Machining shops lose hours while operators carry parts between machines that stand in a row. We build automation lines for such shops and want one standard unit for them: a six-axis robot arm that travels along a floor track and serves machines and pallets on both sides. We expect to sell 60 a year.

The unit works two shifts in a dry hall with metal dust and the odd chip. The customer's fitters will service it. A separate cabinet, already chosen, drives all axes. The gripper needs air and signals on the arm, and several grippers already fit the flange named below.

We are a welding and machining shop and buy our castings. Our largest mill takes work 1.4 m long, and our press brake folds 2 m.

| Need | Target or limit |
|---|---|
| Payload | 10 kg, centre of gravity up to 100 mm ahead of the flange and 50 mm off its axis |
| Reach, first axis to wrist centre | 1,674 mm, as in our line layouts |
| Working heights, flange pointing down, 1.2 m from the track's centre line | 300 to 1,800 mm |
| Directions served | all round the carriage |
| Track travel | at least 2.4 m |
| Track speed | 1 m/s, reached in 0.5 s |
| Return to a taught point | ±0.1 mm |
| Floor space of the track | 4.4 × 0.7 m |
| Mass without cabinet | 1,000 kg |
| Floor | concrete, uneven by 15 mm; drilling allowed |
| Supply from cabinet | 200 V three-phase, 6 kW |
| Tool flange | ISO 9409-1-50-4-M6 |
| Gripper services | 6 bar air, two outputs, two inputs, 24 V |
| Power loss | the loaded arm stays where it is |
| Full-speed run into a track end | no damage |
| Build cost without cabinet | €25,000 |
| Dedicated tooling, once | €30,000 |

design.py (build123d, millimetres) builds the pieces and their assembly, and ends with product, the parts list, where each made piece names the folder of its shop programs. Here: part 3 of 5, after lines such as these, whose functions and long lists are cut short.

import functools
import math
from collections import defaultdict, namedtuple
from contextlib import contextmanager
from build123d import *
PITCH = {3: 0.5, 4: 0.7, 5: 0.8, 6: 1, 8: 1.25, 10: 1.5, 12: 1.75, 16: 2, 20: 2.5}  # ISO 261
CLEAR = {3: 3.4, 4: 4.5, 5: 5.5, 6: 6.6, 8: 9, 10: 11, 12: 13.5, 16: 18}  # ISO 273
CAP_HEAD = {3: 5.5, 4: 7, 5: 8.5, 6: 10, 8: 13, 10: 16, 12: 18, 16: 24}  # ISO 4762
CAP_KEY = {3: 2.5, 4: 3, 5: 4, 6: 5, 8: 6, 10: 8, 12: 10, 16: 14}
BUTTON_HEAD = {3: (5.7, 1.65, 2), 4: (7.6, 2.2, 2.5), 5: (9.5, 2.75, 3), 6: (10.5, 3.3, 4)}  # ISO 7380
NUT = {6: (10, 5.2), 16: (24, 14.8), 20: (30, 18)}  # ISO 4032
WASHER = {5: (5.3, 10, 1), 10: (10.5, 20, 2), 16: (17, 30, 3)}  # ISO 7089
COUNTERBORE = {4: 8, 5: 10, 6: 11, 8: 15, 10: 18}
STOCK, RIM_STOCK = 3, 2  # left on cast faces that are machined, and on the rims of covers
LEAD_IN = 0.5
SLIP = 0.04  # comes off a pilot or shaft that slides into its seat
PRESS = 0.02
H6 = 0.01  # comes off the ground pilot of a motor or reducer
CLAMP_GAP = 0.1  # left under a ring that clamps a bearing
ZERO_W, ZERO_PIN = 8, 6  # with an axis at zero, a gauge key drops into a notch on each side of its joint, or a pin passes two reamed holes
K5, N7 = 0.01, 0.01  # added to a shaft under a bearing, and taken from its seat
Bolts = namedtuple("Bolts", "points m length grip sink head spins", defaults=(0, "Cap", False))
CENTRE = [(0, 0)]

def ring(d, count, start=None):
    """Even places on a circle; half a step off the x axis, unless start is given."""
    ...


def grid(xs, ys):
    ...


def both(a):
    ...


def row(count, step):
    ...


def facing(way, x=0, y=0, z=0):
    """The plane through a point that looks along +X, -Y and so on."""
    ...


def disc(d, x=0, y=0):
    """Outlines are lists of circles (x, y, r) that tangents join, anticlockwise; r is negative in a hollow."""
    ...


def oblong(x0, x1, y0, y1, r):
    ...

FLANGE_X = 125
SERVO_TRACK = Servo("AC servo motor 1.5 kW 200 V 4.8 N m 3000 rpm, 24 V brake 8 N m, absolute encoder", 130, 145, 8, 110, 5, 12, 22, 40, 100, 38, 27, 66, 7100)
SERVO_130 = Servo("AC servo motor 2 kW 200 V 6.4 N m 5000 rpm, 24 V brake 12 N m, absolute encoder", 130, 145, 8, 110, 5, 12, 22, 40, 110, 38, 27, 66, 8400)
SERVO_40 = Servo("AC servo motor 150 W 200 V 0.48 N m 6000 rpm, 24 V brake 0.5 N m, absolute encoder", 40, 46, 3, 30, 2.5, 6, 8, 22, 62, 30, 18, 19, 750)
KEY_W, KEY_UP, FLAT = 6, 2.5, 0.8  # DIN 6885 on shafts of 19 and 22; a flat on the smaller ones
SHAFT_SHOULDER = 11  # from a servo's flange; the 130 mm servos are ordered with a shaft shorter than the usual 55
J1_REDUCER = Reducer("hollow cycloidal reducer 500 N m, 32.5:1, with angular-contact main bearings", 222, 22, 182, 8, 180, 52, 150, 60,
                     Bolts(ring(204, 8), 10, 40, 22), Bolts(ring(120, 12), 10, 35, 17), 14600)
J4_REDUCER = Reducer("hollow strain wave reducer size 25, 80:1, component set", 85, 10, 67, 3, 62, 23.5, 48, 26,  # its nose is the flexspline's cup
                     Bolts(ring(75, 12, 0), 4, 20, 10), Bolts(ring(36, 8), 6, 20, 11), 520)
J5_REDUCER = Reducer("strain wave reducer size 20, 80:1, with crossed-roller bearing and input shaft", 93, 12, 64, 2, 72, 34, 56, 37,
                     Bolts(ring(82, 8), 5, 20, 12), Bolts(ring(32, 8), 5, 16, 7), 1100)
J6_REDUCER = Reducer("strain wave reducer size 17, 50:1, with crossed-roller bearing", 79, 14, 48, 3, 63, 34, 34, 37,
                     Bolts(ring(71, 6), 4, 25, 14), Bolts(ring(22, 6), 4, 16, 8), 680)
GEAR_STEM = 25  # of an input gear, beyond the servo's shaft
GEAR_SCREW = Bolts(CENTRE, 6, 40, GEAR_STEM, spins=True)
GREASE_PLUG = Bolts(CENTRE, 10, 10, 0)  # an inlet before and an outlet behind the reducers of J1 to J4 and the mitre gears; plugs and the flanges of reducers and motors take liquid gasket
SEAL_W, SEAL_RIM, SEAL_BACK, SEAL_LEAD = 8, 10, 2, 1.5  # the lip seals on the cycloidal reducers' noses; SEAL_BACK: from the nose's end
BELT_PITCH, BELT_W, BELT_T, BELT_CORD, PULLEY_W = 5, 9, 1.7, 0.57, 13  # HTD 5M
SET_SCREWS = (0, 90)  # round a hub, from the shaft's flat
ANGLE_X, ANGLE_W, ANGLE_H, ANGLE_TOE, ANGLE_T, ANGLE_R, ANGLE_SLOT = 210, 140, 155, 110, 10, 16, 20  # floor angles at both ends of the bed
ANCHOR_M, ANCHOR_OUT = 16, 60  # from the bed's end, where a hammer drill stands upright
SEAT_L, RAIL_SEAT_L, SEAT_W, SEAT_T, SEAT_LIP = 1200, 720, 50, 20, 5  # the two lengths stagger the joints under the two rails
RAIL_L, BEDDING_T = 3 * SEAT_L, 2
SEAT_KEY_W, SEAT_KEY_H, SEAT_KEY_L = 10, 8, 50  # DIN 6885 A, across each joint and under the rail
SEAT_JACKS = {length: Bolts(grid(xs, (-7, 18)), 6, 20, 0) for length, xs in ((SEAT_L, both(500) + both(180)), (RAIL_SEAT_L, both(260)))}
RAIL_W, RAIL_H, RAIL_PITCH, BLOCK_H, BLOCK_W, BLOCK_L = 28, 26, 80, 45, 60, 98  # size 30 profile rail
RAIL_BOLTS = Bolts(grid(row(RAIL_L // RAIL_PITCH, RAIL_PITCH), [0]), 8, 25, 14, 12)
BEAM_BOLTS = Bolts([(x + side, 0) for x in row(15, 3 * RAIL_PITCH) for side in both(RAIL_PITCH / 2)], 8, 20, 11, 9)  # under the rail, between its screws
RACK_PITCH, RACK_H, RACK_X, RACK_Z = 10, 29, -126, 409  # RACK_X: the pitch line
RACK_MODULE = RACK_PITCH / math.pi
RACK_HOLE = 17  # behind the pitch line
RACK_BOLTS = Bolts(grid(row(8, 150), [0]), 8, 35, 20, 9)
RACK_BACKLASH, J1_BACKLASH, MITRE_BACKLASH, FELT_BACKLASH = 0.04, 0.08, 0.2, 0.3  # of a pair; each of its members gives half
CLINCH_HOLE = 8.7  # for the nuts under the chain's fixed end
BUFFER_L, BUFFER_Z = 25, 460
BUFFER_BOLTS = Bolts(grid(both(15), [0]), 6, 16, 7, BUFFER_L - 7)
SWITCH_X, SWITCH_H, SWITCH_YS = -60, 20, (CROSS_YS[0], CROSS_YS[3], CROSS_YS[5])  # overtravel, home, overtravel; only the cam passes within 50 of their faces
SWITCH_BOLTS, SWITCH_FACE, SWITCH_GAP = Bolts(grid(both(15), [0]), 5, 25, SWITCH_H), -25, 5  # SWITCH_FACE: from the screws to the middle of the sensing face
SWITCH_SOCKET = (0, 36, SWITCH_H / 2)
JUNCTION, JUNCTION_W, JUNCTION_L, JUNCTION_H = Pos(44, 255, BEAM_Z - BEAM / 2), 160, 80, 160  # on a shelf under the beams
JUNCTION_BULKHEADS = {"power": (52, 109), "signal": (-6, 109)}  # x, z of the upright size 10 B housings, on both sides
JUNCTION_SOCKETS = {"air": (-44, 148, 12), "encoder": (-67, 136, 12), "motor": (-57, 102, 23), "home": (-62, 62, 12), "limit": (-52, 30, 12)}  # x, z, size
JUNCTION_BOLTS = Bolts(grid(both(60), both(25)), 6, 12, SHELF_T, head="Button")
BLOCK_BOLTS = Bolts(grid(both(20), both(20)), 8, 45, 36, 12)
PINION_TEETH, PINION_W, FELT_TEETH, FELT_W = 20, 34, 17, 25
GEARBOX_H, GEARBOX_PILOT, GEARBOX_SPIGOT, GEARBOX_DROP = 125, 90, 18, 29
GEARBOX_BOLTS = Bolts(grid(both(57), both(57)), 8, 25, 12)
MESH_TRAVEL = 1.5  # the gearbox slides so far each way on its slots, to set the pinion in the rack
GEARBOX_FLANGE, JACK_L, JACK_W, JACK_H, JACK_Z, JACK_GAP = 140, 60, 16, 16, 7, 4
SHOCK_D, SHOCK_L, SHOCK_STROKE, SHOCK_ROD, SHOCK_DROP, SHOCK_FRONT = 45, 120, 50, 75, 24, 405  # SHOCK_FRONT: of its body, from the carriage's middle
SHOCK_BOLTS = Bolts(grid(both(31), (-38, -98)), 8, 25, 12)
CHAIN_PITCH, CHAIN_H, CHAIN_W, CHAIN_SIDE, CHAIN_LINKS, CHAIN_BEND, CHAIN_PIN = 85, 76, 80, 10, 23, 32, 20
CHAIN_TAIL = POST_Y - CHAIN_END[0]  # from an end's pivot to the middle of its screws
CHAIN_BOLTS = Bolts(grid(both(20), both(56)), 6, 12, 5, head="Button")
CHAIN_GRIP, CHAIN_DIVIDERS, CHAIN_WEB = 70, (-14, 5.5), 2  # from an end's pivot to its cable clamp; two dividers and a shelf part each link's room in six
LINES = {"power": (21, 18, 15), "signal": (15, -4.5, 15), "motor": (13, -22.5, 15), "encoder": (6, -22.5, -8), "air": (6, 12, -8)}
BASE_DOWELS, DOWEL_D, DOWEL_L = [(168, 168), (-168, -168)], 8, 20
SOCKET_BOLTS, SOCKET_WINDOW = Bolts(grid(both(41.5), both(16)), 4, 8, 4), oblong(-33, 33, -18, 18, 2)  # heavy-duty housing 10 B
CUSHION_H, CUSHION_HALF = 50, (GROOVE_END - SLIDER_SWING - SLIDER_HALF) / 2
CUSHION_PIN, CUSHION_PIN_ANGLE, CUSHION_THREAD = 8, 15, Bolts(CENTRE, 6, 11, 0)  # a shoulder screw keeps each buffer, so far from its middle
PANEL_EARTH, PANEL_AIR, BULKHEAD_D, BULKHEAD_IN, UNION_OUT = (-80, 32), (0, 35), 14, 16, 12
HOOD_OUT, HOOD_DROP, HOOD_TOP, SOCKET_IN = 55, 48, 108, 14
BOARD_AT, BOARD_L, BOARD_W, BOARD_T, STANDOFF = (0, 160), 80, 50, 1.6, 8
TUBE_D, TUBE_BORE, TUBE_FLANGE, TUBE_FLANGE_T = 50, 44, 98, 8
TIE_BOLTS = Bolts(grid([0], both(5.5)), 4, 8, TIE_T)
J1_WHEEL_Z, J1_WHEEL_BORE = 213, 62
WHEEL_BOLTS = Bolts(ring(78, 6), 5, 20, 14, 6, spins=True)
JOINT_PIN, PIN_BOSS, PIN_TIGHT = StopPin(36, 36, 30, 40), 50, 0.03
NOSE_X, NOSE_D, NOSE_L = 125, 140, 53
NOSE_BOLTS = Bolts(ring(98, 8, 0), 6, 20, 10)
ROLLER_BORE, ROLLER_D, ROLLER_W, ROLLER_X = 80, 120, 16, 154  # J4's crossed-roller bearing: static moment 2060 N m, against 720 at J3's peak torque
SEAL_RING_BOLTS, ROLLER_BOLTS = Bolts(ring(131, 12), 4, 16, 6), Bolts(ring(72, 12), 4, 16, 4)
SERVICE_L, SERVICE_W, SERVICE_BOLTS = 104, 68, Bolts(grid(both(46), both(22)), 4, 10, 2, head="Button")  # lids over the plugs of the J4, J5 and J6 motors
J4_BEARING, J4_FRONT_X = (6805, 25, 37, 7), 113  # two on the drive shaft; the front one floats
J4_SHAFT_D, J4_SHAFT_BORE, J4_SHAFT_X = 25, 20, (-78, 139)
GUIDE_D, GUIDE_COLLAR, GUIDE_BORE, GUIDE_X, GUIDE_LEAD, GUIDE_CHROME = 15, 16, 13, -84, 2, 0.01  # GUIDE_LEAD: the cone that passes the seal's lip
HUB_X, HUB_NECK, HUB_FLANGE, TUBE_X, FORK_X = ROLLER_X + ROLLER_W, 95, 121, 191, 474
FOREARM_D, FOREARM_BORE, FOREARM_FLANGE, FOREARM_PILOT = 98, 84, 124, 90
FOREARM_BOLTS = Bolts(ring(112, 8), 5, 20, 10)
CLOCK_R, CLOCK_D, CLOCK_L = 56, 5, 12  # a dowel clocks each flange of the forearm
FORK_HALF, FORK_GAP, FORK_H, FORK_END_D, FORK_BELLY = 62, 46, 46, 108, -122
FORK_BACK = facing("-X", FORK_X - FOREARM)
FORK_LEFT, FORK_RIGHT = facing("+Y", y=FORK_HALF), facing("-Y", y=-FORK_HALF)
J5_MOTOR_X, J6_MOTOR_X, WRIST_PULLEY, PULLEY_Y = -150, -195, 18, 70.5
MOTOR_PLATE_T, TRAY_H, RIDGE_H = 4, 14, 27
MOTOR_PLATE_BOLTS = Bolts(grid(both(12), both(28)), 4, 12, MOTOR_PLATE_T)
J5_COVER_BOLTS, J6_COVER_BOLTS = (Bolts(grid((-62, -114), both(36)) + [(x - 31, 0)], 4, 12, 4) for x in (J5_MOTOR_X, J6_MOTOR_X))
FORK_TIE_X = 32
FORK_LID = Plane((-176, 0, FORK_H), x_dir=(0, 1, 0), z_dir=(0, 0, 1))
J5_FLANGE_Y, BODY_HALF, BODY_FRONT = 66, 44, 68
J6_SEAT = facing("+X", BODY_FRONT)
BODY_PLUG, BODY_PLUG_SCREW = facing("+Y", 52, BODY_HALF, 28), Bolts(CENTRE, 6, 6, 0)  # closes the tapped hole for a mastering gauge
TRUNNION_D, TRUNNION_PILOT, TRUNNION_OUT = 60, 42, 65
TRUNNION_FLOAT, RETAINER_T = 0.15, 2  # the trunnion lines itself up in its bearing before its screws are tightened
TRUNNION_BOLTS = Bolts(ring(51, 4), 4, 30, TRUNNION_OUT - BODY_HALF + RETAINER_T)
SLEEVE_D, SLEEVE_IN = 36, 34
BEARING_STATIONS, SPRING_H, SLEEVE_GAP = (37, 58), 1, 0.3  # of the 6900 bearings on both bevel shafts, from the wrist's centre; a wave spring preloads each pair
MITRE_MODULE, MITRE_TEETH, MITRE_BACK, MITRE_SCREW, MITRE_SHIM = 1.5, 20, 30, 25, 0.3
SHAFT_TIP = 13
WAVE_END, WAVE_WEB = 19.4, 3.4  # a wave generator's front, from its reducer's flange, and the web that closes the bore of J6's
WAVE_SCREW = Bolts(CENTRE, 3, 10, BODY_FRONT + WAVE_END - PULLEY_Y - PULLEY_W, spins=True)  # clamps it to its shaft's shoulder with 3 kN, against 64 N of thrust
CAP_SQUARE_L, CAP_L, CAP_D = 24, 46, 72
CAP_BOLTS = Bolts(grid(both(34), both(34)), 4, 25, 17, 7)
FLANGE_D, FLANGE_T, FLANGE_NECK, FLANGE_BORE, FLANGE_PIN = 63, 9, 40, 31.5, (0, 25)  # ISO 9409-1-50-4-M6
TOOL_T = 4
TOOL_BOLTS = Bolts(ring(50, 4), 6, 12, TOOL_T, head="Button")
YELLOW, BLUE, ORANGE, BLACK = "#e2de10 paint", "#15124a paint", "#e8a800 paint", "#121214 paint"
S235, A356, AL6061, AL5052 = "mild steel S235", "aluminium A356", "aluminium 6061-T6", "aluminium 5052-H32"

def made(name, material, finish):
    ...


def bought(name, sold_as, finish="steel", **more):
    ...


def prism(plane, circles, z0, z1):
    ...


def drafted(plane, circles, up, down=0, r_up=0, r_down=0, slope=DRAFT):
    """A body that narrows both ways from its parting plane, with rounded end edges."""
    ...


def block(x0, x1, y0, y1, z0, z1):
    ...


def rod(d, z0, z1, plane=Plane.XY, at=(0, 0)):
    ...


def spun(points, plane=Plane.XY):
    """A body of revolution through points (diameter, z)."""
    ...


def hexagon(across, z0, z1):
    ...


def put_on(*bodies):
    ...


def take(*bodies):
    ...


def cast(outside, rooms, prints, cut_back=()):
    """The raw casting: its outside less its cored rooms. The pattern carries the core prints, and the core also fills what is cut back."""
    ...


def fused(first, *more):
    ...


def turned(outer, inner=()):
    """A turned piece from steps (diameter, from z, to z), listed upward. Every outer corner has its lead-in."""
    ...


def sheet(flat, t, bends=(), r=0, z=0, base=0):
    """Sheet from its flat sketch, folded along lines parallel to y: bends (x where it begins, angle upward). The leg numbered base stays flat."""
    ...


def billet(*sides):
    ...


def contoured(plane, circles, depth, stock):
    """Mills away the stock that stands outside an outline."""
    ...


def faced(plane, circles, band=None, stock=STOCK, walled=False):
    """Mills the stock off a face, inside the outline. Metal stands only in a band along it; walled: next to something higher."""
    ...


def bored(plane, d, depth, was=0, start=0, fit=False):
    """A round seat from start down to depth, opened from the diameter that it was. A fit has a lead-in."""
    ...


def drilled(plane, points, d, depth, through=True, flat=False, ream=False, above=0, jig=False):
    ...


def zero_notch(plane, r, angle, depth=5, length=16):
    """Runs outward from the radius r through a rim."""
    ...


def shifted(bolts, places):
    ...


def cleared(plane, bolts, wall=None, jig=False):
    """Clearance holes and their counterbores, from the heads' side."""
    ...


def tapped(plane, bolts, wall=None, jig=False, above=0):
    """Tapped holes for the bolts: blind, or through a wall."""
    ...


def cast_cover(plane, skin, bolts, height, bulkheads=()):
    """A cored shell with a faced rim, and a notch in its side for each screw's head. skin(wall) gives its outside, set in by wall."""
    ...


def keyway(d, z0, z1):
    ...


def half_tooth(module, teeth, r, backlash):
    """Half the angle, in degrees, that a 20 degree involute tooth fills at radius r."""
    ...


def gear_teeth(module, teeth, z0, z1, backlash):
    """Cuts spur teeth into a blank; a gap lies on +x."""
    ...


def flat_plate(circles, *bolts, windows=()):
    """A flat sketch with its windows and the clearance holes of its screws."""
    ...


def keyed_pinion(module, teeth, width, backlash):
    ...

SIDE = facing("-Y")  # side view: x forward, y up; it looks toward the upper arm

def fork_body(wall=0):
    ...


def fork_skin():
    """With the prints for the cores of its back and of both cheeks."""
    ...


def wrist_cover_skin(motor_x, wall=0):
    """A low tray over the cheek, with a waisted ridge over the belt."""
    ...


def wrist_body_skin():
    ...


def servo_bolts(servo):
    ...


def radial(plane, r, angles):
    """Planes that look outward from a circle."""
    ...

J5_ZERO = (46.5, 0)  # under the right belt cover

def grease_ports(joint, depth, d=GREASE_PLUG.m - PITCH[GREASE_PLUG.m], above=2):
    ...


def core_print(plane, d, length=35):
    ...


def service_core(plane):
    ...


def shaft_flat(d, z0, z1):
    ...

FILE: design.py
@made("J4 nose ring", AL6061, YELLOW)
def make_j4_nose_ring():
    """Centred on the circular spline, it holds the crossed-roller bearing that carries the forearm."""
    floor, shoulder, front = NOSE_BOLTS.grip, ROLLER_X - NOSE_X, NOSE_L - SEAL_RING_BOLTS.grip - CLAMP_GAP
    with BuildPart() as nose:
        turned([(NOSE_D, 0, front)], [(J4_REDUCER.flange, 0, floor), (ROLLER_D - 9, floor, shoulder), (ROLLER_D, shoulder, front)])
        cleared(facing("+Z", z=floor), NOSE_BOLTS)
        tapped(facing("+Z", z=front), SEAL_RING_BOLTS)
        grease_ports("J4 outlet", (NOSE_D - ROLLER_D + 9) / 2)
    return nose.part

@made("J4 seal ring", AL6061, YELLOW)
def make_j4_seal_ring():
    """Clamps the bearing's outer ring; z = 0 is its front."""
    back, flange = HUB_X - NOSE_X - NOSE_L, -SEAL_RING_BOLTS.grip
    with BuildPart() as cover:
        turned([(ROLLER_D - SLIP, back, flange), (NOSE_D, flange, 0)], [(110, back, 0)])
        cleared(facing("+Z"), SEAL_RING_BOLTS)
        zero_notch(facing("+Z"), HUB_FLANGE / 2, 90, 2)
    return cover.part


@made("J4 clamp ring", "steel C45", "blackened steel")
def make_j4_clamp_ring():
    """Clamps the bearing's inner ring."""
    with BuildPart() as clamp:
        sheet(flat_plate(disc(ROLLER_BORE + 11), ROLLER_BOLTS, windows=[disc(60)]), ROLLER_BOLTS.grip)
    return clamp.part


@made("J4 output hub", AL6061, YELLOW)
def make_j4_output_hub():
    output, seat, flange, front = NOSE_X + J4_REDUCER.out, ROLLER_X + CLAMP_GAP, NOSE_X + NOSE_L + 1, facing("+Z", z=TUBE_X)
    web = output + J4_REDUCER.out_bolts.grip
    with BuildPart() as hub:
        turned([(56, output - 2, seat), (ROLLER_BORE + K5, seat, HUB_X), (HUB_NECK, HUB_X, flange), (HUB_FLANGE, flange, TUBE_X)],
               [(J4_REDUCER.core, output - 2, output), (GUIDE_D + 0.05, output, web), (56, web, TUBE_X - 3), (FOREARM_PILOT, TUBE_X - 3, TUBE_X)])
        cleared(facing("+Z", z=web), J4_REDUCER.out_bolts)
        tapped(front, FOREARM_BOLTS, TUBE_X - flange)
        tapped(facing("-Z", z=seat), ROLLER_BOLTS, jig=True)
        drilled(front, [(CLOCK_R, 0)], CLOCK_D, CLOCK_L / 2 + 1, through=False, ream=True)
        zero_notch(front, HUB_FLANGE / 2 - 6, 90, TUBE_X - flange + 0.5, 12)
    return hub.part


@made("Forearm tube", AL6061, YELLOW)
def make_forearm_tube():
    length, flange, pilot = FORK_X - TUBE_X, FOREARM_BOLTS.grip, FOREARM_PILOT - SLIP
    with BuildPart() as tube:
        turned([(pilot, -2.5, 0), (FOREARM_FLANGE, 0, flange), (FOREARM_D, flange, length - flange), (FOREARM_FLANGE, length - flange, length), (pilot, length, length + 2.5)],
               [(FOREARM_BORE, -2.5, length + 2.5)])
        for end in (facing("-Z"), facing("+Z", z=length)):
            cleared(end, FOREARM_BOLTS, jig=True)
            drilled(end, [(CLOCK_R, 0)], CLOCK_D + 0.03, flange, ream=True, jig=True)
    return tube.part


# ================================================================ wrist
@made("Wrist fork", A356, YELLOW)
def make_wrist_fork():
    wall = 8
    room = fork_body(6) & prism(SIDE, oblong(-252, FORK_BELLY - 6, -39.5, 39.5, 18), *both(FORK_HALF - wall))
    windows = [drafted(Plane.XY, oblong(x - 21.5, x + 21.5, *sorted((s * 45, s * 95)), 3), 21.5, 21.5) for x, s in ((J5_MOTOR_X, 1), (J6_MOTOR_X, -1))]
    cheek_core = rod(64, -70, 70, SIDE)
    with BuildPart() as fork:
        cast(fork_skin(), [room, *windows, cheek_core, rod(50, -25, 10, FORK_BACK), service_core(FORK_LID)], [*windows, cheek_core, service_core(FORK_LID)],
             [rod(FOREARM_FLANGE + 10, STOCK, 50, FORK_BACK), *[rod(FORK_END_D + 10, STOCK + 0.5, 50, side) for side in (FORK_LEFT, FORK_RIGHT)]])
        for side, motor_x, cover_bolts in ((FORK_LEFT, J5_MOTOR_X, J5_COVER_BOLTS), (FORK_RIGHT, J6_MOTOR_X, J6_COVER_BOLTS)):
            faced(side, oblong(-253, 70, -75, 75, 25), stock=STOCK + 0.5)
            tapped(side, shifted(MOTOR_PLATE_BOLTS, [(motor_x, 0)]), wall)
            tapped(side, cover_bolts._replace(points=cover_bolts.points[:-1]))
            tapped(side, cover_bolts._replace(points=cover_bolts.points[-1:]), wall)
        seat = FORK_HALF - J5_FLANGE_Y + J5_REDUCER.thick
        bored(FORK_LEFT, J5_REDUCER.flange + 1, seat, 64)
        bored(FORK_LEFT, J5_REDUCER.nose, FORK_HALF - FORK_GAP + 1, 64, start=seat, fit=True)
        tapped(FORK_LEFT.offset(-seat), J5_REDUCER.case_bolts, FORK_HALF - FORK_GAP - seat)
        bored(FORK_RIGHT, 73, FORK_HALF - FORK_GAP + 1, 64)
        bored(FORK_RIGHT, 78 - N7, 10, 73, fit=True)  # bearing 6812
        faced(FORK_BACK, disc(FOREARM_FLANGE + 10), 44)
        bored(FORK_BACK, FOREARM_PILOT, 3, 50, fit=True)
        tapped(FORK_BACK, FOREARM_BOLTS)
        drilled(FORK_BACK, [(-CLOCK_R, 0)], CLOCK_D, CLOCK_L / 2 + 1, through=False, ream=True)
        drilled(FORK_RIGHT, [J5_ZERO], ZERO_PIN, FORK_HALF - FORK_GAP, ream=True)
        tapped(FORK_LID, SERVICE_BOLTS, wall, jig=True)
        tapped(FORK_BACK.offset(-3), shifted(TIE_BOLTS, [(FORK_TIE_X, 0)]))
    return fork.part


@made("J5 belt cover", A356, YELLOW)
def make_j5_belt_cover():
    return cast_cover(Plane.XY, functools.partial(wrist_cover_skin, J5_MOTOR_X), J5_COVER_BOLTS, RIDGE_H)


@made("J6 belt cover", A356, YELLOW)
def make_j6_belt_cover():
    return cast_cover(Plane.XY, functools.partial(wrist_cover_skin, J6_MOTOR_X), J6_COVER_BOLTS, RIDGE_H)


@made("Wrist motor plate", S235, "zinc steel")
def make_wrist_motor_plate():
    with BuildSketch() as flat:
        RectangleRounded(42, 67, 4)
        Circle(SERVO_40.pilot / 2 + 0.1, mode=Mode.SUBTRACT)
        with Locations(*MOTOR_PLATE_BOLTS.points):
            SlotCenterToCenter(3, CLEAR[4], mode=Mode.SUBTRACT)  # it slides to tension the belt
    with BuildPart() as plate:
        sheet(flat.sketch, MOTOR_PLATE_T)
        tapped(facing("+Z", z=MOTOR_PLATE_T), servo_bolts(SERVO_40), MOTOR_PLATE_T, jig=True)
    return plate.part


@made("Wrist body", A356, YELLOW)
def make_wrist_body():
    left, right = facing("+Y", y=BODY_HALF), facing("-Y", y=-BODY_HALF)
    output = BODY_HALF - J5_FLANGE_Y + J5_REDUCER.out
    wall = 2 * BODY_HALF - output - J5_REDUCER.out_bolts.grip
    skin = wrist_body_skin().cut(drafted(left.offset(3), disc(70), 0, output - 2, 0, 3, 0.05))
    with BuildPart() as body:
        cast(skin, [rod(36, 2 - wall, 10, right), rod(30, -BODY_FRONT, 10, J6_SEAT)], [core_print(right.offset(2), 36, 25)], [rod(150, STOCK, 40, J6_SEAT)])
        for side in (left, right):
            faced(side, oblong(-60, 90, -55, 55, 25), stock=2)
        bored(left, 76, output - 2)
        bored(left, 80, 6, 76, fit=True)  # oil seal
        bored(left, J5_REDUCER.core, output, start=output - 2, fit=True)
        cleared(left.offset(-output), J5_REDUCER.out_bolts)
        tapped(BODY_PLUG, BODY_PLUG_SCREW)
        bored(right, TRUNNION_PILOT, wall, fit=True)
        tapped(right, TRUNNION_BOLTS)
        drilled(right, [J5_ZERO], ZERO_PIN, 8, through=False, ream=True)
        faced(J6_SEAT, oblong(-60, 60, -60, 60, 25))
        bored(J6_SEAT, J6_REDUCER.pilot, 2 * J6_REDUCER.back, 30, fit=True)
        bored(J6_SEAT, SLEEVE_D, BODY_FRONT - 9, 30, start=2 * J6_REDUCER.back, fit=True)
        tapped(J6_SEAT, J6_REDUCER.case_bolts)
        tapped(J6_SEAT, CAP_BOLTS)
        grease_ports("mitre gears", BODY_HALF - TRUNNION_PILOT / 2 + 1)
    return body.part


def bearing_bore(end=TRUNNION_OUT):
    """For two 6900 bearings, with a lip behind the inner one. Their outer rings slide, so that the wave spring can preload them."""
    return [(19, SLEEVE_IN, BEARING_STATIONS[0]), (22, BEARING_STATIONS[0], end)]


@made("J5 trunnion", AL6061, "aluminium")
def make_j5_trunnion():
    with BuildPart() as trunnion:
        turned([(TRUNNION_PILOT - TRUNNION_FLOAT, SLEEVE_IN, BODY_HALF), (TRUNNION_D + K5, BODY_HALF, FORK_HALF), (TRUNNION_D + 4, FORK_HALF, TRUNNION_OUT)], bearing_bore())
        cleared(facing("+Z", z=TRUNNION_OUT), TRUNNION_BOLTS, TRUNNION_OUT - BODY_HALF, jig=True)
    return trunnion.part


@made("Bearing retainer", S235, "zinc steel")
def make_bearing_retainer():
    """Backs the wave spring, which holds the cross shaft's bearings in against the mitre gear's thrust."""
    with BuildPart() as retainer:
        sheet(flat_plate(disc(TRUNNION_D), TRUNNION_BOLTS, windows=[disc(bearing_bore()[0][0])]), RETAINER_T)
    return retainer.part


@made("J6 bearing sleeve", AL6061, "aluminium")
def make_j6_bearing_sleeve():
    with BuildPart() as sleeve:
        turned([(SLEEVE_D - SLIP, SLEEVE_IN, TRUNNION_OUT - 3), (J6_REDUCER.pilot - 1, TRUNNION_OUT - 3, TRUNNION_OUT - SLEEVE_GAP)], bearing_bore(TRUNNION_OUT - SLEEVE_GAP))
    return sleeve.part


@made("Bevel shaft", "steel C45", "steel")
def make_bevel_shaft():
    (inner, outer), end = BEARING_STATIONS, PULLEY_Y + PULLEY_W
    with BuildPart() as shaft:
        turned([(8 - PRESS, SHAFT_TIP, MITRE_BACK), (10 + K5, MITRE_BACK, inner + 6), (13, inner + 6, outer), (10 + K5, outer, PULLEY_Y), (8 - PRESS, PULLEY_Y, end)])
        shaft_flat(8, SHAFT_TIP + 7, MITRE_BACK - 1)
        shaft_flat(8, PULLEY_Y + 1, end + 2)
        tapped(facing("+Z", z=end), WAVE_SCREW, jig=True)
    return shaft.part


@made("J6 nose cap", AL6061, YELLOW)
def make_j6_nose_cap():
    back, front = facing("-Z"), facing("+Z", z=CAP_L)
    with BuildPart() as cap:
        billet(*both(BODY_HALF + 2), *both(BODY_HALF + 2), -1, CAP_L + 1)
        faced(back, oblong(-60, 60, -60, 60, 25), stock=1)
        contoured(back, oblong(*both(BODY_HALF), *both(BODY_HALF), 6), CAP_SQUARE_L + 1, 6)
        bored(back, J6_REDUCER.flange, CAP_SQUARE_L - 5, fit=True)
        faced(front, oblong(-60, 60, -60, 60, 25), stock=1)
        contoured(front, disc(CAP_D), CAP_L - CAP_SQUARE_L, 30)
        bored(front, 65, CAP_L - CAP_SQUARE_L + 6, fit=True)  # oil seal
        cleared(back, CAP_BOLTS._replace(sink=0), CAP_SQUARE_L)
        drilled(facing("+Z", z=CAP_SQUARE_L), CAP_BOLTS.points, COUNTERBORE[4], CAP_BOLTS.sink, through=False, flat=True)
    return cap.part


@made("Tool flange", "steel C45", "blackened steel")
def make_tool_flange():
    """ISO 9409-1-50-4-M6; z = 0 is its face. J6 is at zero when a gauge in the pin hole lies flat on the nose cap's top."""
    output = BODY_FRONT + J6_REDUCER.out - FLANGE_X
    floor = output + J6_REDUCER.out_bolts.grip
    with BuildPart() as flange:
        turned([(FLANGE_NECK, output - 2, -FLANGE_T), (FLANGE_D, -FLANGE_T, 0)], [(J6_REDUCER.core, output - 2, output), (12, output, floor), (FLANGE_BORE, floor, 0)])
        cleared(facing("+Z", z=floor), J6_REDUCER.out_bolts)
        tapped(facing("+Z"), TOOL_BOLTS, FLANGE_T)
        drilled(facing("+Z"), [FLANGE_PIN], 6, FLANGE_T, ream=True)
    return flange.part


@made("Tool bracket", AL5052, "aluminium")
def make_tool_bracket():
    """The user's. While it is fitted, it meets the fork before J5 reaches the end of its range."""
    flat = flat_plate(oblong(-52, 74, -27, 27, 10), TOOL_BOLTS, windows=[disc(20), *[disc(CLEAR[5], x, y) for x, y in grid((-41, 64), both(13))]])
    with BuildPart() as bracket:
        sheet(flat, TOOL_T, [(36, 35)], 5)
    return bracket.part


# ================================================================ bought parts
def make_screw(bolts, use=None):
    """Screws that spin, and the short button screws through sheet, come coated with thread lock."""
    m, length, cap = bolts.m, bolts.length, bolts.head == "Cap"
    d, h, key = (CAP_HEAD[m], m, CAP_KEY[m]) if cap else BUTTON_HEAD[m]
    head = [(d, 0), (d, 0.9 * h), (0.9 * d, h)] if cap else [(d, 0), (d, 0.15 * h), (0.9 * d, 0.4 * h), (0.42 * d, h)]

    @bought(f"{use or bolts.head} screw M{m}x{length}" + ", thread lock" * (bolts.spins or not cap), f"{'ISO4762' if cap else 'ISO7380'} M{m}x{length}", "blackened steel")
    def screw():
        with BuildPart() as part:
            add(spun([(0, -length), (m - 0.8, -length), (m, 0.4 - length), (m, 0), *head, (0, h)]))
            take(hexagon(key, 0.45 * h, h))
        return part.part
    return screw


def make_set_screw(length, m=4):
    @bought(f"Set screw M{m}x{length}, thread lock", f"ISO4026 M{m}x{length}", "blackened steel")
    def screw():
        with BuildPart() as part:
            add(spun([(0, -length), (m - 0.9, -length), (m, 0.5 - length), (m, 0), (0, 0)]))
            take(hexagon(m / 2, -m / 2 - 0.3, 0))
        return part.part
    return screw


@bought("Grease plug", "ISO4026 M10x10", YELLOW)
def make_grease_plug():
    m, length = GREASE_PLUG.m, GREASE_PLUG.length
    with BuildPart() as plug:
        add(spun([(0, -length), (m - 2, -length), (m, 1 - length), (m, 0), (0, 0)]))
        take(hexagon(m / 2, -length / 2, 0))
    return plug.part


def thread(m, z0, z1, pitch=None, male=True):
    return [dict(male=male, d=m, pitch=pitch or PITCH[m], **{"from": [0, 0, z0], "to": [0, 0, z1]})]


def dowel_pin(d=DOWEL_D, length=DOWEL_L):
    @bought(f"Dowel pin {d}x{length}", f"ISO2338 {d}x{length}")
    def pin():
        with BuildPart() as part:
            add(rod(d, 0, length))
            chamfer(part.edges().filter_by(GeomType.CIRCLE), d / 10)
        return part.part
    return pin


@bought("Diamond pin", f"hardened and ground diamond dowel pin {DOWEL_D} p6 x {DOWEL_L}")
def make_diamond_pin():
    """Its upper half bears only along y."""
    with BuildPart() as pin:
        put_on(dowel_pin()(), rod(DOWEL_D + PRESS, 1, DOWEL_L / 2))
        with BuildSketch(Plane.XY.offset(DOWEL_L / 2)):
            Circle(DOWEL_D)
            Polygon((3.2, 0), (0, 5.5), (-3.2, 0), (0, -5.5), align=None, mode=Mode.SUBTRACT)
        extrude(amount=DOWEL_L / 2, mode=Mode.SUBTRACT)
    return pin.part


def lock_nut(m):
    across, height = NUT[m]

    @bought(f"Lock nut M{m}", f"ISO4032 M{m}", "zinc steel")
    def nut():
        with BuildPart() as part:
            add(hexagon(across, 0, height))
            Hole(m / 2)
        return part.part
    return nut


def flat_ring(bore, d, t):
    with BuildPart() as part:
        add(rod(d, 0, t))
        Hole(bore / 2)
    return part.part


def washer(m):
    return bought(f"Washer M{m}", f"ISO7089 M{m}", "zinc steel")(lambda: flat_ring(*WASHER[m]))


@bought("Clinch nut", "CLINCH M6", "zinc steel")
def make_clinch_nut():
    with BuildPart() as nut:
        put_on(rod(11, 0, 4), rod(CLINCH_HOLE, -0.9, 0))
        Hole(CHAIN_BOLTS.m / 2)
    return nut.part


@bought("Standoff", f"STANDOFF M3x{STANDOFF}")
def make_standoff():
    with BuildPart() as standoff:
        add(rod(4.2, 0, STANDOFF))
        Hole(1.5)
    return standoff.part


@bought("Levelling foot", "steel levelling foot 80, M20 x 130, 20 kN", "chrome", grams=750, threads=thread(20, 30, 160))
def make_levelling_foot():
    with BuildPart() as foot:
        put_on(spun([(0, 0), (80, 0), (80, 5), (70, 10), (30, 19), (20, 19), (20, 160), (0, 160)]), hexagon(24, 19, 30))
    return foot.part


@bought("Floor anchor", "wedge anchor for concrete, size 16, set 100 deep, with its nut and washer", "zinc steel")
def make_floor_anchor():
    """z = 0 is the floor. The length in the concrete is left out."""
    (_, washer_d, washer_t), (across, nut_h) = WASHER[ANCHOR_M], NUT[ANCHOR_M]
    nut_z = ANGLE_T + washer_t
    with BuildPart() as anchor:
        put_on(rod(ANCHOR_M, 0, nut_z + nut_h + 8), rod(washer_d, ANGLE_T, nut_z), hexagon(across, nut_z, nut_z + nut_h))
    return anchor.part


@bought("Seat key", f"parallel key DIN 6885 A, {SEAT_KEY_W} x {SEAT_KEY_H} x {SEAT_KEY_L}", material="steel C45")
def make_seat_key():
    with BuildPart() as key:
        with BuildSketch():
            SlotOverall(SEAT_KEY_L, SEAT_KEY_W - H6)
        extrude(amount=SEAT_KEY_H)
        chamfer(key.edges().group_by(Axis.Z)[0], LEAD_IN)
    return key.part


def bedding(name, length, y0, y1):
    """The layer under one row of seats, as it has set."""
    @bought(f"{name} bedding", "pourable steel-filled epoxy chocking resin, 130 MPa in compression", "dark grey plastic", material="resin", grams=round(0.002 * RAIL_L * (y1 - y0) * BEDDING_T, -1))
    def layer():
        jacks = shifted(SEAT_JACKS[length], grid(row(RAIL_L // length, length), [0]))
        with BuildPart() as part:
            extrude(flat_plate(oblong(*both(RAIL_L / 2 - 1), y0, y1, 2), BEAM_BOLTS, jacks), BEDDING_T, (0, 0, 1))
        return part.part
    return layer


@bought("Rack", "hardened and ground rack, 10 mm pitch, 29 x 29 x 1200, quality 6, ends ground for butting", "blackened steel", material="steel C45")
def make_rack():
    """x runs along the pitch line, and the teeth point to -y. Only they are hard; the dowel's hole comes as a pilot hole."""
    flank, top = math.tan(math.radians(20)), facing("+Z", 0, RACK_HOLE, RACK_H)
    half = [((RACK_PITCH + RACK_BACKLASH) / 4 - y * flank, y) for y in (-RACK_MODULE - 0.5, 1.25 * RACK_MODULE)]
    with BuildPart() as rack:
        add(block(*both(SEAT_L / 2 - 0.1), -RACK_MODULE, RACK_H - RACK_MODULE, 0, RACK_H))
        cleared(top, RACK_BOLTS)
        drilled(top, CENTRE, DOWEL_D, RACK_H)
        with BuildSketch():
            with GridLocations(RACK_PITCH, 0, SEAT_L // RACK_PITCH + 1, 1):
                Polygon(*half, *[(-x, y) for x, y in reversed(half)], align=None)
        extrude(amount=RACK_H, mode=Mode.SUBTRACT)
    return rack.part


@bought("Track pinion", "case-hardened and ground spur pinion, 10 mm pitch, 20 teeth, quality 6, keyed bore 22", material="case-hardening steel 16MnCr5")
def make_track_pinion():
    return keyed_pinion(RACK_MODULE, PINION_TEETH, PINION_W, RACK_BACKLASH)


RAIL_SET = "profile rail size 30, 3600 long, with two sealed ball runner blocks"


def rail_section(play=0):
    half = [(RAIL_W / 2, -1 * bool(play)), (RAIL_W / 2, 9), (RAIL_W / 2 - 4, 13), (RAIL_W / 2 - 4, 16), (RAIL_W / 2, 20), (RAIL_W / 2, RAIL_H - 3), (RAIL_W / 2 - 3, RAIL_H + play)]
    return Face(Wire.make_polygon([(0, y + play, z) for y, z in half] + [(0, -y - play, z) for y, z in reversed(half)]))


@bought("Guide rail", RAIL_SET, grams=16100)
def make_guide_rail():
    with BuildPart() as rail:
        extrude(rail_section(), RAIL_L / 2, both=True)
        cleared(facing("+Z", z=RAIL_H), RAIL_BOLTS)
    return rail.part


@bought("Runner block", RAIL_SET, grams=880)
def make_runner_block():
    with BuildPart() as runner:
        put_on(block(-35, 35, *both(BLOCK_W / 2), 6, BLOCK_H), block(*both(BLOCK_L / 2), *both(BLOCK_W / 2 - 1), 6.5, BLOCK_H - 2))
        extrude(rail_section(0.03), BLOCK_L, both=True, mode=Mode.SUBTRACT)
        tapped(facing("+Z", z=BLOCK_H), BLOCK_BOLTS)
    return runner.part


SHOCK = f"self-compensating hydraulic shock absorber size {SHOCK_D}, 50 mm stroke, 680 J, spring return, with low foot mount, axis {SHOCK_DROP} high"


@bought("Shock absorber", SHOCK, "blackened steel", material="steel", grams=1800)
def make_shock_absorber():
    """Takes 433 J with about 9.6 kN, should the motor still push at its peak. z = 0 is its foot, and y = 0 the front of its body."""
    axis, (first, last) = facing("+Y", z=SHOCK_DROP), sorted({y for _, y in SHOCK_BOLTS.points})
    with BuildPart() as body:
        put_on(rod(SHOCK_D, -SHOCK_L, 0, axis), prism(Plane.XY, oblong(-39, 39, first - 10, last + 10, 4), 0, SHOCK_BOLTS.grip))
        take(rod(10.1, -5, 0, axis), rod(20.1, -SHOCK_STROKE - 15, -5, axis))
        cleared(facing("+Z", z=SHOCK_BOLTS.grip), SHOCK_BOLTS)
    return body.part


@bought("Shock absorber rod", SHOCK, material="steel", grams=110)
def make_shock_absorber_rod():
    axis = facing("+Y", z=SHOCK_DROP)
    with BuildPart() as plunger:
        put_on(rod(20, -15, -5, axis), rod(10, -5, SHOCK_ROD, axis), rod(25, SHOCK_ROD - 12, SHOCK_ROD, axis))
    return plunger.part


@bought("Track buffer", "polyurethane block buffer 60 x 28 x 25 with steel bushes", "#e6dfc4 plastic", material="TPU", grams=70)
def make_track_buffer():
    with BuildPart() as buffer:
        add(drafted(Plane.XY, oblong(-30, 30, -14, 14, 5), BUFFER_L, r_up=2))
        cleared(facing("+Z", z=BUFFER_L), BUFFER_BOLTS)
    return buffer.part


@bought("Joint buffer", f"rubber-sleeved stop pin {JOINT_PIN.d} x {JOINT_PIN.length} of tempered steel, shank {JOINT_PIN.shank} p6 x {JOINT_PIN.sunk}", "#e2de10 plastic", material="alloy steel 42CrMo4")
def make_joint_buffer():
    """Its ground shank is pressed in up to the shoulder. Pin and sleeve are drawn as one."""
    with BuildPart() as pin:
        put_on(drafted(Plane.XY, disc(JOINT_PIN.d), JOINT_PIN.length, r_up=3, slope=0), rod(JOINT_PIN.shank + PIN_TIGHT, -JOINT_PIN.sunk, 0))
        chamfer(pin.edges().group_by(Axis.Z)[0], 2 * LEAD_IN)
    return pin.part


@bought("Buffer screw, thread lock", f"shoulder screw ISO 7379, {CUSHION_PIN} x {CUSHION_H}, M6", "blackened steel", threads=thread(CUSHION_THREAD.m, -CUSHION_H, -CUSHION_H - CUSHION_THREAD.length))
def make_buffer_screw():
    with BuildPart() as pin:
        put_on(rod(13, 0, 5.5), rod(CUSHION_PIN - SLIP, -CUSHION_H, 0), rod(CUSHION_THREAD.m, -CUSHION_H - CUSHION_THREAD.length, 0))
        take(hexagon(4, 2, 5.5))
    return pin.part


@bought("Air union", "push-in bulkhead union for 6 mm hose, M14 x 1", "nickel", material="brass C360", threads=thread(BULKHEAD_D, 0, -BULKHEAD_IN, 1))
def make_air_union():
    with BuildPart() as union:
        put_on(hexagon(17, 0, 5), rod(12, 0, UNION_OUT), rod(BULKHEAD_D, -BULKHEAD_IN, 0))
        Hole(2)
    return union.part


@bought("Tool socket", "M12 panel socket, 8 pins, 2 A, with cap, mounting thread M14 x 1", "nickel", material="brass C360", grams=25, threads=thread(BULKHEAD_D, 0, -BULKHEAD_IN, 1))
def make_tool_socket():
    with BuildPart() as socket:
        put_on(hexagon(17, 0, 4), drafted(Plane.XY, disc(15), 14, r_up=1, slope=0), rod(BULKHEAD_D, -BULKHEAD_IN, 0))
    return socket.part


@bought("Panel nut", "panel nut M14 x 1", "nickel", material="brass C360", threads=thread(BULKHEAD_D, 0, 4, 1, male=False))
def make_panel_nut():
    with BuildPart() as nut:
        add(hexagon(17, 0, 4))
        Hole(BULKHEAD_D / 2)
    return nut.part


@bought("Bearing wave spring", "wave spring washer for a 22 mm bearing, free height 1.8, 60 N at 1.0", material="spring steel", grams=1)
def make_bearing_wave_spring():
    """Drawn flat, at its fitted height."""
    return flat_ring(17, 21.8, SPRING_H)


@bought("Mitre shim", "shim ring DIN 988 8 x 14, 0.1 to 0.5 as the mesh needs")
def make_mitre_shim():
    return flat_ring(8.1, 14, MITRE_SHIM)


@bought("Track switch", "flat inductive proximity switch 68 x 40 x 20, 24 V, 15 mm range, flush, NC and NO outputs, M12 socket", "#e87a1e plastic", material="PBT-GF30", grams=110)
def make_track_switch():
    with BuildPart() as switch:
        put_on(prism(Plane.XY, oblong(-20, 20, SWITCH_FACE - 20, SWITCH_FACE + 48, 3), 0, SWITCH_H), rod(12, 15, SWITCH_SOCKET[1], facing("+Y", z=SWITCH_SOCKET[2])))
        cleared(facing("+Z", z=SWITCH_H), SWITCH_BOLTS)
    return switch.part


def junction_face(side, x, z):
    """A place on the chain's side (-1) or the cabinet's side (1) of the junction box; its x points up."""
    return Plane((x, side * JUNCTION_L / 2, z), x_dir=(0, 0, 1), z_dir=(0, side, 0))


@bought("Junction box", "steel junction box IP65, 160 x 160 x 80, with terminals, round sockets, and cut-outs for four size 10 B bulkhead housings", "grey paint", material="steel", grams=1900)
def make_junction_box():
    with BuildPart() as box:
        add(drafted(Plane.XY, oblong(*both(JUNCTION_W / 2), *both(JUNCTION_L / 2), 4), JUNCTION_H, r_up=3, slope=0))
        tapped(facing("-Z"), JUNCTION_BOLTS)
        for side in both(1):
            put_on(*[rod(size, 0, 2, junction_face(side, x, z)) for x, z, size in JUNCTION_SOCKETS.values()])
            for at in JUNCTION_BULKHEADS.values():
                take(prism(junction_face(side, *at), SOCKET_WINDOW, -SOCKET_IN - 1, 0))
                tapped(junction_face(side, *at), SOCKET_BOLTS)
    return box.part


def servo_sockets(servo):
    """The mouths of the power socket and of the encoder socket."""
    back = -servo.stator - servo.brake
    if servo is SERVO_TRACK:
        return [facing("-Z", 20, y, back - servo.encoder - 12) for y in both(22)]
    return [facing("+X", 0.2 * servo.square, y, back - servo.encoder / 2) for y in both(0.17 * servo.square)]


def servo_parts(label, servo):
    """Stator, brake, encoder and rotor of one bought servo. z = 0 is its flange, and the shaft points up."""
    half, brake_z, keyed = servo.square / 2, -servo.stator - servo.brake, servo.shaft > 14
    square = lambda z0, z1, size=half: block(*both(size), *both(size), z0, z1)
    octagon = lambda z0, z1: square(z0, z1) & Rot(0, 0, 45) * square(z0, z1, (servo.circle - CAP_HEAD[servo.m]) / 2 - 0.7)
    journal = servo.shaft + 6 * (servo.square > 100)

    @bought(f"{label} stator", servo.name, "black paint", material="steel", grams=round(0.58 * servo.grams))
    def stator():
        with BuildPart() as part:
            put_on(square(-servo.flange, 0) & rod(servo.circle + 2.5 * servo.m, -servo.flange, 0), octagon(-servo.stator, -servo.flange), rod(servo.pilot - H6, 0, servo.pilot_h))
            chamfer(part.edges().group_by(Axis.Z)[-1], LEAD_IN)
            take(rod(servo.rotor + 1, -servo.stator, -servo.flange), rod(journal + 0.06, -servo.flange, servo.pilot_h))
            cleared(facing("-Z", z=-servo.flange), servo_bolts(servo))
        return part.part

    @bought(f"{label} brake", servo.name, "dark grey paint", material="steel", grams=round(0.16 * servo.grams))
    def brake():
        with BuildPart() as part:
            add(octagon(brake_z, -servo.stator))
            Hole(journal / 2 + 0.03)
        return part.part

    @bought(f"{label} encoder", servo.name, "black plastic", material="PBT-GF30", grams=round(0.04 * servo.grams))
    def encoder():
        with BuildPart() as part:
            add(drafted(facing("-Z", z=brake_z), disc(0.88 * servo.square), servo.encoder, r_up=3, slope=0))
            if servo is SERVO_TRACK:
                put_on(*[rod(d, -13, 0, mouth) for d, mouth in zip((23, 12), servo_sockets(servo))])
            else:
                take(block(0.2 * servo.square, half, *both(half), brake_z - servo.encoder, brake_z))
                small = min(8, 0.135 * servo.square), min(5, 0.09 * servo.square), 6
                for mouth, (w, h, deep) in zip(servo_sockets(servo), ((9.4, 6.7, 11) if servo is SERVO_130 else small, small)):
                    take(prism(mouth, oblong(*both(w), *both(h), 0.5), -deep, 0))
        return part.part

    @bought(f"{label} rotor", servo.name, material="steel", grams=round(0.22 * servo.grams))
    def rotor():
        with BuildPart() as part:
            put_on(rod(journal - PRESS, brake_z + 1, SHAFT_SHOULDER), rod(servo.rotor, 0.1 - servo.stator, -servo.flange - 0.1), rod(servo.shaft - PRESS, 0, servo.shaft_l))
            if keyed:
                keyed_end(servo.shaft, SHAFT_SHOULDER, servo.shaft_l)
            else:
                take(block(servo.shaft / 2 - FLAT, half, *both(half), 8, servo.shaft_l))
        return part.part

    return stator, brake, encoder, rotor


def keyed_end(d, z0, z1):
    add(block(0, d / 2 + KEY_UP, *both(KEY_W / 2 - 0.01), z0 + 2, z1 - 2))
    tapped(facing("+Z", z=z1), GEAR_SCREW)


def input_gear(name, sold_as, servo, grams):
    """Keyed on the servo's shaft, and screwed against its end; z = 0 is the servo's flange."""
    @bought(name, sold_as, grams=grams)
    def gear():
        with BuildPart() as part:
            put_on(rod(36, SHAFT_SHOULDER + 1, servo.shaft_l + 10), rod(22, servo.shaft_l, servo.shaft_l + GEAR_STEM))
            take(rod(servo.shaft, 0, servo.shaft_l))
            keyway(servo.shaft, 0, servo.shaft_l)
            cleared(facing("+Z", z=servo.shaft_l + GEAR_STEM), GEAR_SCREW)
        return part.part
    return gear


GEARBOX = "planetary gearbox size 115, 10:1, 3 arcmin, 150 N m, with slotted flange"


@bought("Track gearbox", GEARBOX, "black paint", material="steel", grams=5600)
def make_track_gearbox():
    """z = 0 is the carriage's top. The motor's flange is turned 45 degrees, which clears the screws below."""
    with BuildPart() as case:
        put_on(prism(Plane.XY, oblong(*both(GEARBOX_FLANGE / 2), *both(GEARBOX_FLANGE / 2), 12), 0, GEARBOX_BOLTS.grip), rod(GEARBOX_PILOT - SLIP, -GEARBOX_SPIGOT, 0), rod(115, 0, 90),
               Rot(0, 0, 45) * prism(Plane.XY, oblong(-65, 65, -65, 65, 23), 85, GEARBOX_H))
        take(rod(32.06, -GEARBOX_SPIGOT, 0), rod(80, 0, 59.5), rod(36.06, 59, GEARBOX_H), rod(SERVO_TRACK.pilot, GEARBOX_H - 6, GEARBOX_H))
        take(*[prism(Plane.XY, [(x + s, y, CLEAR[GEARBOX_BOLTS.m] / 2) for s in both(MESH_TRAVEL)], 0, GEARBOX_BOLTS.grip) for x, y in GEARBOX_BOLTS.points])
        tapped(facing("+Z", z=GEARBOX_H), servo_bolts(SERVO_TRACK)._replace(points=ring(SERVO_TRACK.circle, 4, 0)))
    return case.part


@bought("Track gearbox output", GEARBOX, grams=1700)
def make_track_gearbox_output():
    """Its shaft points up here, and down in the machine."""
    end = GEARBOX_DROP + PINION_W - 1
    with BuildPart() as carrier:
        put_on(rod(79, -59.4, -0.1), rod(32, -1, GEARBOX_DROP), rod(SERVO_TRACK.shaft - PRESS, 0, end))
        keyed_end(SERVO_TRACK.shaft, GEARBOX_DROP, end)
    return carrier.part


FELT_SET = "felt lubricating pinion, 10 mm pitch, 17 teeth, on its hollow axle"


@bought("Felt pinion", FELT_SET, "#d8d2c0 felt", material="felt", grams=25)
def make_felt_pinion():
    with BuildPart() as pinion:
        add(rod(RACK_MODULE * (FELT_TEETH + 2), 0, FELT_W))
        Hole(6.05)
        gear_teeth(RACK_MODULE, FELT_TEETH, 0, FELT_W, FELT_BACKLASH)
    return pinion.part

@bought("Felt pinion axle", FELT_SET, grams=60, threads=thread(10, FELT_W + 9, FELT_W + 19))
def make_felt_pinion_axle():
    with BuildPart() as axle:
        put_on(rod(24, -3, -0.1), rod(12, -1, FELT_W + 1), hexagon(17, FELT_W + 0.1, FELT_W + 9), rod(10, FELT_W, FELT_W + 19))
        take(rod(3, FELT_W / 2, FELT_W + 19), rod(3, -7, 7, facing("+X", z=FELT_W / 2 + 2)))
    return axle.part


@bought("Lubricator", "single-point oil lubricator 60 ml, M10", "white plastic", material="PA6", grams=130, threads=thread(10, 0, -10))
def make_lubricator():
    with BuildPart() as can:
        add(spun([(0, -10), (10, -10), (10, 0), (20, 0), (20, 8), (48, 22), (48, 78), (42, 84), (0, 84)]))
    return can.part


CHAIN = "energy chain 60 x 56 inside, pitch 85, bend radius 155"


def chain_cheeks(y, outer):
    """The round ends of a link's two sides, at a pivot. Outer cheeks lap over the inner ones of the next link."""
    x0, x1 = (CHAIN_W / 2 - CHAIN_SIDE / 2, CHAIN_W / 2) if outer else (CHAIN_W / 2 - CHAIN_SIDE, CHAIN_W / 2 - CHAIN_SIDE / 2 - 0.2)
    pivot = facing("+X", y=y)
    take(rod(CHAIN_H + 1, *both(CHAIN_W), pivot))
    put_on(*[rod(CHAIN_H + 1, s * x0, s * x1, pivot) & block(*both(CHAIN_W), *sorted((y, y + (45 if outer else -45))), 22 - CHAIN_H / 2, CHAIN_H / 2) for s in both(1)],
           *[rod(CHAIN_H, s * x0, s * x1, pivot) for s in both(1)])
    take(rod(CHAIN_PIN + 0.3 * outer, *both(CHAIN_W), pivot))


def chain_sides(y0, y1):
    """The chain bends toward -z, where the sides are cut back."""
    side = [(y0 + 4, CHAIN_H / 2), (y0 + 4, 0), (y0 + 17, -CHAIN_H / 2), (y1 - 17, -CHAIN_H / 2), (y1 - 4, 0), (y1 - 4, CHAIN_H / 2)]
    put_on(*[Solid.extrude(Face(Wire.make_polygon([(x, y, z) for y, z in side])), (CHAIN_SIDE, 0, 0)) for x in (-CHAIN_W / 2, CHAIN_W / 2 - CHAIN_SIDE)])


@bought("Chain link", CHAIN + ", link with snap-open bar, two dividers and a shelf", "black plastic", material="PA6-GF30", grams=157)
def make_chain_link():
    with BuildPart() as link:
        chain_sides(0, CHAIN_PITCH)
        chain_cheeks(0, True)
        chain_cheeks(CHAIN_PITCH, False)
        put_on(*[block(*both(CHAIN_W / 2 - CHAIN_SIDE), CHAIN_PITCH / 2 - 14, CHAIN_PITCH / 2 + 14, s * 28, s * 34) for s in both(1)])
        webs = CHAIN_PITCH / 2 - 8, CHAIN_PITCH / 2 + 8
        put_on(block(*both(CHAIN_W / 2 - CHAIN_SIDE), *webs, *both(CHAIN_WEB / 2)), *[block(x - CHAIN_WEB / 2, x + CHAIN_WEB / 2, *webs, *both(28)) for x in CHAIN_DIVIDERS])
    return link.part


def chain_end(way):
    """An end bracket; it reaches along way * y from its pivot. Its split cable clamp is drawn as one piece."""
    inner, tail = CHAIN_W / 2 - CHAIN_SIDE, way * (CHAIN_TAIL + 66)
    floor = facing("+Z" if way > 0 else "-Z", 0, way * CHAIN_TAIL, way * (CHAIN_BOLTS.grip - CHAIN_H / 2))
    with BuildPart() as end:
        chain_sides(*sorted((0, tail - way * 14)))
        chain_cheeks(0, way > 0)
        put_on(block(*both(inner), way * 34, tail, floor.origin.Z, -way * CHAIN_H / 2), block(*both(inner), way * (CHAIN_GRIP - 8), way * (CHAIN_GRIP + 8), -34, 34))
        take(*[rod(d, -9, 9, facing("+Y", x, way * CHAIN_GRIP, z)) for d, x, z in LINES.values()])
        cleared(floor, CHAIN_BOLTS)
    return end.part


@bought("Chain fixed end", CHAIN + ", end bracket with inner cheeks and cable clamp", "black plastic", material="PA6-GF30", grams=300)
def make_chain_fixed_end():
    return chain_end(-1)


@bought("Chain moving end", CHAIN + ", end bracket with outer cheeks and cable clamp", "black plastic", material="PA6-GF30", grams=300)
def make_chain_moving_end():
    return chain_end(1)


@bought("Chain pivot pin", CHAIN + ", capped pivot pin", "#d9d23a plastic", material="acetal (POM)", grams=6)
def make_chain_pivot_pin():
    with BuildPart() as pin:
        add(spun([(0, -CHAIN_SIDE), (CHAIN_PIN, -CHAIN_SIDE), (CHAIN_PIN, 0.2), (35, 0.2), (33, 1.5), (0, 1.5)]))
    return pin.part


def reducer_parts(joint, reducer, bore=0, o_ring=0, plugged=False):
    """Case and output of a reducer."""
    wave = "wave" in reducer.name
    cup, ridge = min(reducer.core, reducer.pilot - 8) if wave else reducer.core, reducer.nose_l - 4
    core = lambda play: [(cup + play, -reducer.back if play else 2), (cup + play, 21 - play / 2), (reducer.core + 6 + play, 21 - play / 2), (reducer.core + 6 + play, ridge + play / 2),
                         (reducer.core - SLIP + play, ridge + play / 2), (reducer.core - SLIP + play, reducer.out)]

    @bought(f"{joint} reducer case", reducer.name, grams=round((0.64 if wave else 0.45) * reducer.grams))
    def case():
        with BuildPart() as part:
            put_on(rod(reducer.pilot - H6, -reducer.back, 0), rod(reducer.flange - SLIP, 0, reducer.thick), rod(reducer.nose - SLIP, 0, reducer.nose_l))
            chamfer(part.edges().group_by(Axis.Z)[-1], LEAD_IN if wave else SEAL_LEAD)
            take(spun([(0, -reducer.back), *core(0.1), (0, reducer.out)]))
            add(rod(cup + 1, -reducer.back, 1.9 if wave else 3 - reducer.back).cut(rod(16.06 if wave else bore, -reducer.back, 2)))  # carries the input's bearing
            cleared(facing("+Z", z=reducer.thick), reducer.case_bolts)
        return part.part

    @bought(f"{joint} reducer output", reducer.name, grams=round((0.26 if wave else 0.5) * reducer.grams))
    def output():
        with BuildPart() as part:
            add(spun([(bore, 2), *core(0), (bore, reducer.out)]))
            if wave:
                take(rod(cup - 2, 0, WAVE_END + 0.1))
            else:
                add(rod(cup, 3.1 - reducer.back, 2).cut(rod(bore, -reducer.back, 2)))
                take(spun([(o_ring - 1, reducer.out), (o_ring - 1, reducer.out - 2.4), (o_ring + 7, reducer.out - 2.4), (o_ring + 7, reducer.out)]))
            tapped(facing("+Z", z=reducer.out), reducer.out_bolts)
            if plugged:  # the wave generator's screw is driven through this hole
                take(rod(GREASE_PLUG.m - PITCH[GREASE_PLUG.m], 0, reducer.out))
                tapped(facing("+Z", z=reducer.out), GREASE_PLUG)
        return part.part

    return case, output


def wave_generator(joint, reducer, bore=0):
    """With a flatted bore and a web for the end screw, or else with its own input shaft."""
    @bought(f"{joint} wave generator", reducer.name, grams=round(0.1 * reducer.grams))
    def generator():
        with BuildPart() as part:
            put_on(rod(min(reducer.core, reducer.pilot - 8) - 2.1, 2, WAVE_END), rod(16, -reducer.back + 0.5, 2))
            if bore:
                take(rod(bore, 0, WAVE_END - WAVE_WEB).cut(block(bore / 2 - FLAT + 0.02, 20, -20, 20, 4, 21)), rod(bore + 3.5, -5, 2.5))
                cleared(facing("+Z", z=WAVE_END), WAVE_SCREW)
            else:
                add(rod(8 - PRESS, J5_FLANGE_Y - PULLEY_Y - PULLEY_W, 0).cut(block(4 - FLAT, 5, -5, 5, -30, -5)))
        return part.part
    return generator


@bought("J4 circular spline", J4_REDUCER.name, grams=round(0.4 * J4_REDUCER.grams))
def make_j4_circular_spline():
    gear = J4_REDUCER
    with BuildPart() as spline:
        put_on(rod(gear.pilot - H6, -gear.back, 0), rod(gear.flange - H6, 0, gear.thick))
        Hole(gear.nose / 2 + 0.05)
        cleared(facing("+Z", z=gear.thick), gear.case_bolts)
    return spline.part


@bought("J4 flexspline", J4_REDUCER.name, grams=round(0.25 * J4_REDUCER.grams))
def make_j4_flexspline():
    """With the tapped ring inside its cup."""
    gear, boss = J4_REDUCER, 10
    with BuildPart() as cup:
        put_on(rod(gear.nose, 0, gear.nose_l).cut(rod(gear.nose - 2, 0, gear.nose_l - 1)), rod(gear.core - H6, gear.out - boss, gear.out))
        Hole(J4_SHAFT_BORE / 2)
        tapped(facing("+Z", z=gear.out), gear.out_bolts, boss)
    return cup.part


@bought("J4 wave generator", J4_REDUCER.name, grams=round(0.35 * J4_REDUCER.grams))
def make_j4_wave_generator():
    """Its hub stops on the front bearing's inner ring."""
    hub, front = J4_FRONT_X + J4_BEARING[3] - NOSE_X, J4_REDUCER.thick + 2
    with BuildPart() as generator:
        put_on(rod(J4_REDUCER.nose - 2.1, 1, front), rod(J4_SHAFT_D + 3, hub, 1))
        take(rod(J4_SHAFT_D, hub, front).cut(block(J4_SHAFT_D / 2 - FLAT + 0.02, 20, -20, 20, 4, front)))
    return generator.part


@bought("J1 reducer input", J1_REDUCER.name, grams=round(0.05 * J1_REDUCER.grams))
def make_j1_reducer_input():
    """z = 0 is the seat of the centre gear."""
    with BuildPart() as hub:
        put_on(rod(65.9, -60, 0), rod(90, -9.9, 0), rod(J1_WHEEL_BORE - SLIP, 0, 6))
        Hole(TUBE_D / 2 + 2)
        tapped(facing("+Z"), WHEEL_BOLTS, 10)
    return hub.part


def o_ring(bore):
    @bought(f"O-ring {bore}x3", f"ORING {bore}x3", "black rubber", material="rubber NBR")
    def seal():
        with BuildPart() as part:
            Torus(bore / 2 + 1.5, 1.5)
        return part.part
    return seal


def oil_seal(joint, shaft, d, width, wall=1.5):
    @bought(f"{joint} oil seal", f"rotary shaft seal NBR {shaft} x {d} x {width}", "black rubber", material="rubber NBR")
    def seal():
        with BuildPart() as part:
            add(spun([(shaft + 1, width), (shaft - 0.2, 2), (shaft - 0.2, 1), (shaft + 1.6 * wall, 1), (shaft + 2 * wall, width - wall),
                      (d - 2 * wall, width - wall), (d - 2 * wall, 0), (d + 0.3, 0), (d + 0.3, width)]))  # oversize to DIN 3760
        return part.part
    return seal


def bearing_rings(number, bore, d, width, kind=None):
    sold_as = f"{kind} {number}, {bore} x {d} x {width}" if kind else f"BEARING {number}"
    split_d = bore + (3.8 if bore < 30 else (d - bore) / 2 - 2)
    race = lambda play: fused(rod(split_d - 0.6 + play, 0, width), rod(split_d + play, 0, (width + play) / 3), rod(split_d + play, (2 * width - play) / 3, width))

    @bought(f"Bearing {number} outer ring", sold_as)
    def outer():
        with BuildPart() as part:
            add(rod(d, 0, width))
            take(race(0.06))
        return part.part

    @bought(f"Bearing {number} inner ring", sold_as)
    def inner():
        with BuildPart() as part:
            add(race(0))
            Hole(bore / 2)
        return part.part

    return outer, inner


def pulley_d(teeth):
    return teeth * BELT_PITCH / math.pi - 2 * BELT_CORD


def pulley(teeth, bore, hub, screws, flanged):
    d = pulley_d(teeth)

    @bought(f"Pulley {teeth}T bore {bore}" + ", plain" * (not flanged), f"timing pulley HTD 5M, {teeth} teeth, 9 mm belt, bore {bore}, {'two' if flanged else 'no'} flanges", "aluminium", material=AL6061)
    def wheel():
        with BuildPart() as part:
            put_on(rod(d, 0, PULLEY_W), rod(bore + 3, -hub, 1))
            if flanged:
                put_on(rod(d + 5, 0, 1.2), rod(d + 5, PULLEY_W - 1.2, PULLEY_W))
            take(*[rod(3.1, 1.2 * flanged, PULLEY_W - 1.2 * flanged, at=p) for p in ring(d - 1.2, teeth)], rod(bore + PRESS, -hub, PULLEY_W))
            for plane in radial(facing("+Z", z=PULLEY_W / 2), d / 2, screws):
                tapped(plane, Bolts(CENTRE, 4, 0, 0), (d - bore) / 2 + 0.2)
        return part.part
    return wheel


def belt(joint, teeth, centres):
    """Round two equal pulleys, at the origin and along -x; its teeth are left out."""
    @bought(f"{joint} belt", f"toothed belt HTD {teeth * BELT_PITCH + 2 * centres}-5M-{BELT_W}", "black rubber", material="rubber CR")
    def band():
        with BuildPart() as part:
            with BuildSketch(Plane.XY.offset((PULLEY_W - BELT_W) / 2)):
                with Locations((-centres / 2, 0)):
                    SlotCenterToCenter(centres, pulley_d(teeth) + 2 * BELT_T)
                    SlotCenterToCenter(centres, pulley_d(teeth), mode=Mode.SUBTRACT)
            extrude(amount=BELT_W)
        return part.part
    return band


@bought("Mitre gear", "hardened and ground Zerol bevel gear 1:1, module 1.5, 20 teeth, bore 8", material="steel C45")
def make_mitre_gear():
    """The apex of its pitch cone is the origin, and a tooth lies on +x. The teeth are drawn straight."""
    cone, teeth, slant = MITRE_MODULE * MITRE_TEETH / math.sqrt(2), MITRE_TEETH * math.sqrt(2), math.sqrt(0.5)
    heights = [MITRE_MODULE * h for h in (-1.5, -0.7, 0, 0.5, 1)]
    spot = lambda h, side, k: Vector((cone + h) * slant, side * (cone + h) * math.radians(half_tooth(MITRE_MODULE, teeth, cone + h, MITRE_BACKLASH)), (cone - h) * slant) * k
    tooth = Solid.make_loft([Wire.make_polygon([spot(h, 1, k) for h in heights] + [spot(h, -1, k) for h in reversed(heights)]) for k in (0.72, 1)], ruled=True)
    toe, heel = ((2 * p.X, p.Z) for p in (spot(-1.25 * MITRE_MODULE, 0, k) for k in (0.7, 1.02)))
    with BuildPart() as gear:
        add(spun([(8, toe[1]), toe, heel, (24, heel[1] + 2), (24, MITRE_BACK - MITRE_SHIM), (8, MITRE_BACK - MITRE_SHIM)]))
        with PolarLocations(0, MITRE_TEETH):
            add(tooth)
        for plane in radial(facing("+Z", z=MITRE_SCREW), 12, SET_SCREWS):
            tapped(plane, Bolts(CENTRE, 4, 0, 0), 8.2)
    return gear.part


CONNECTOR = "modular heavy-duty connector size 10 B, 42 crimp contacts up to 16 A and a leading earth contact on its frame, bulkhead housing and hood"
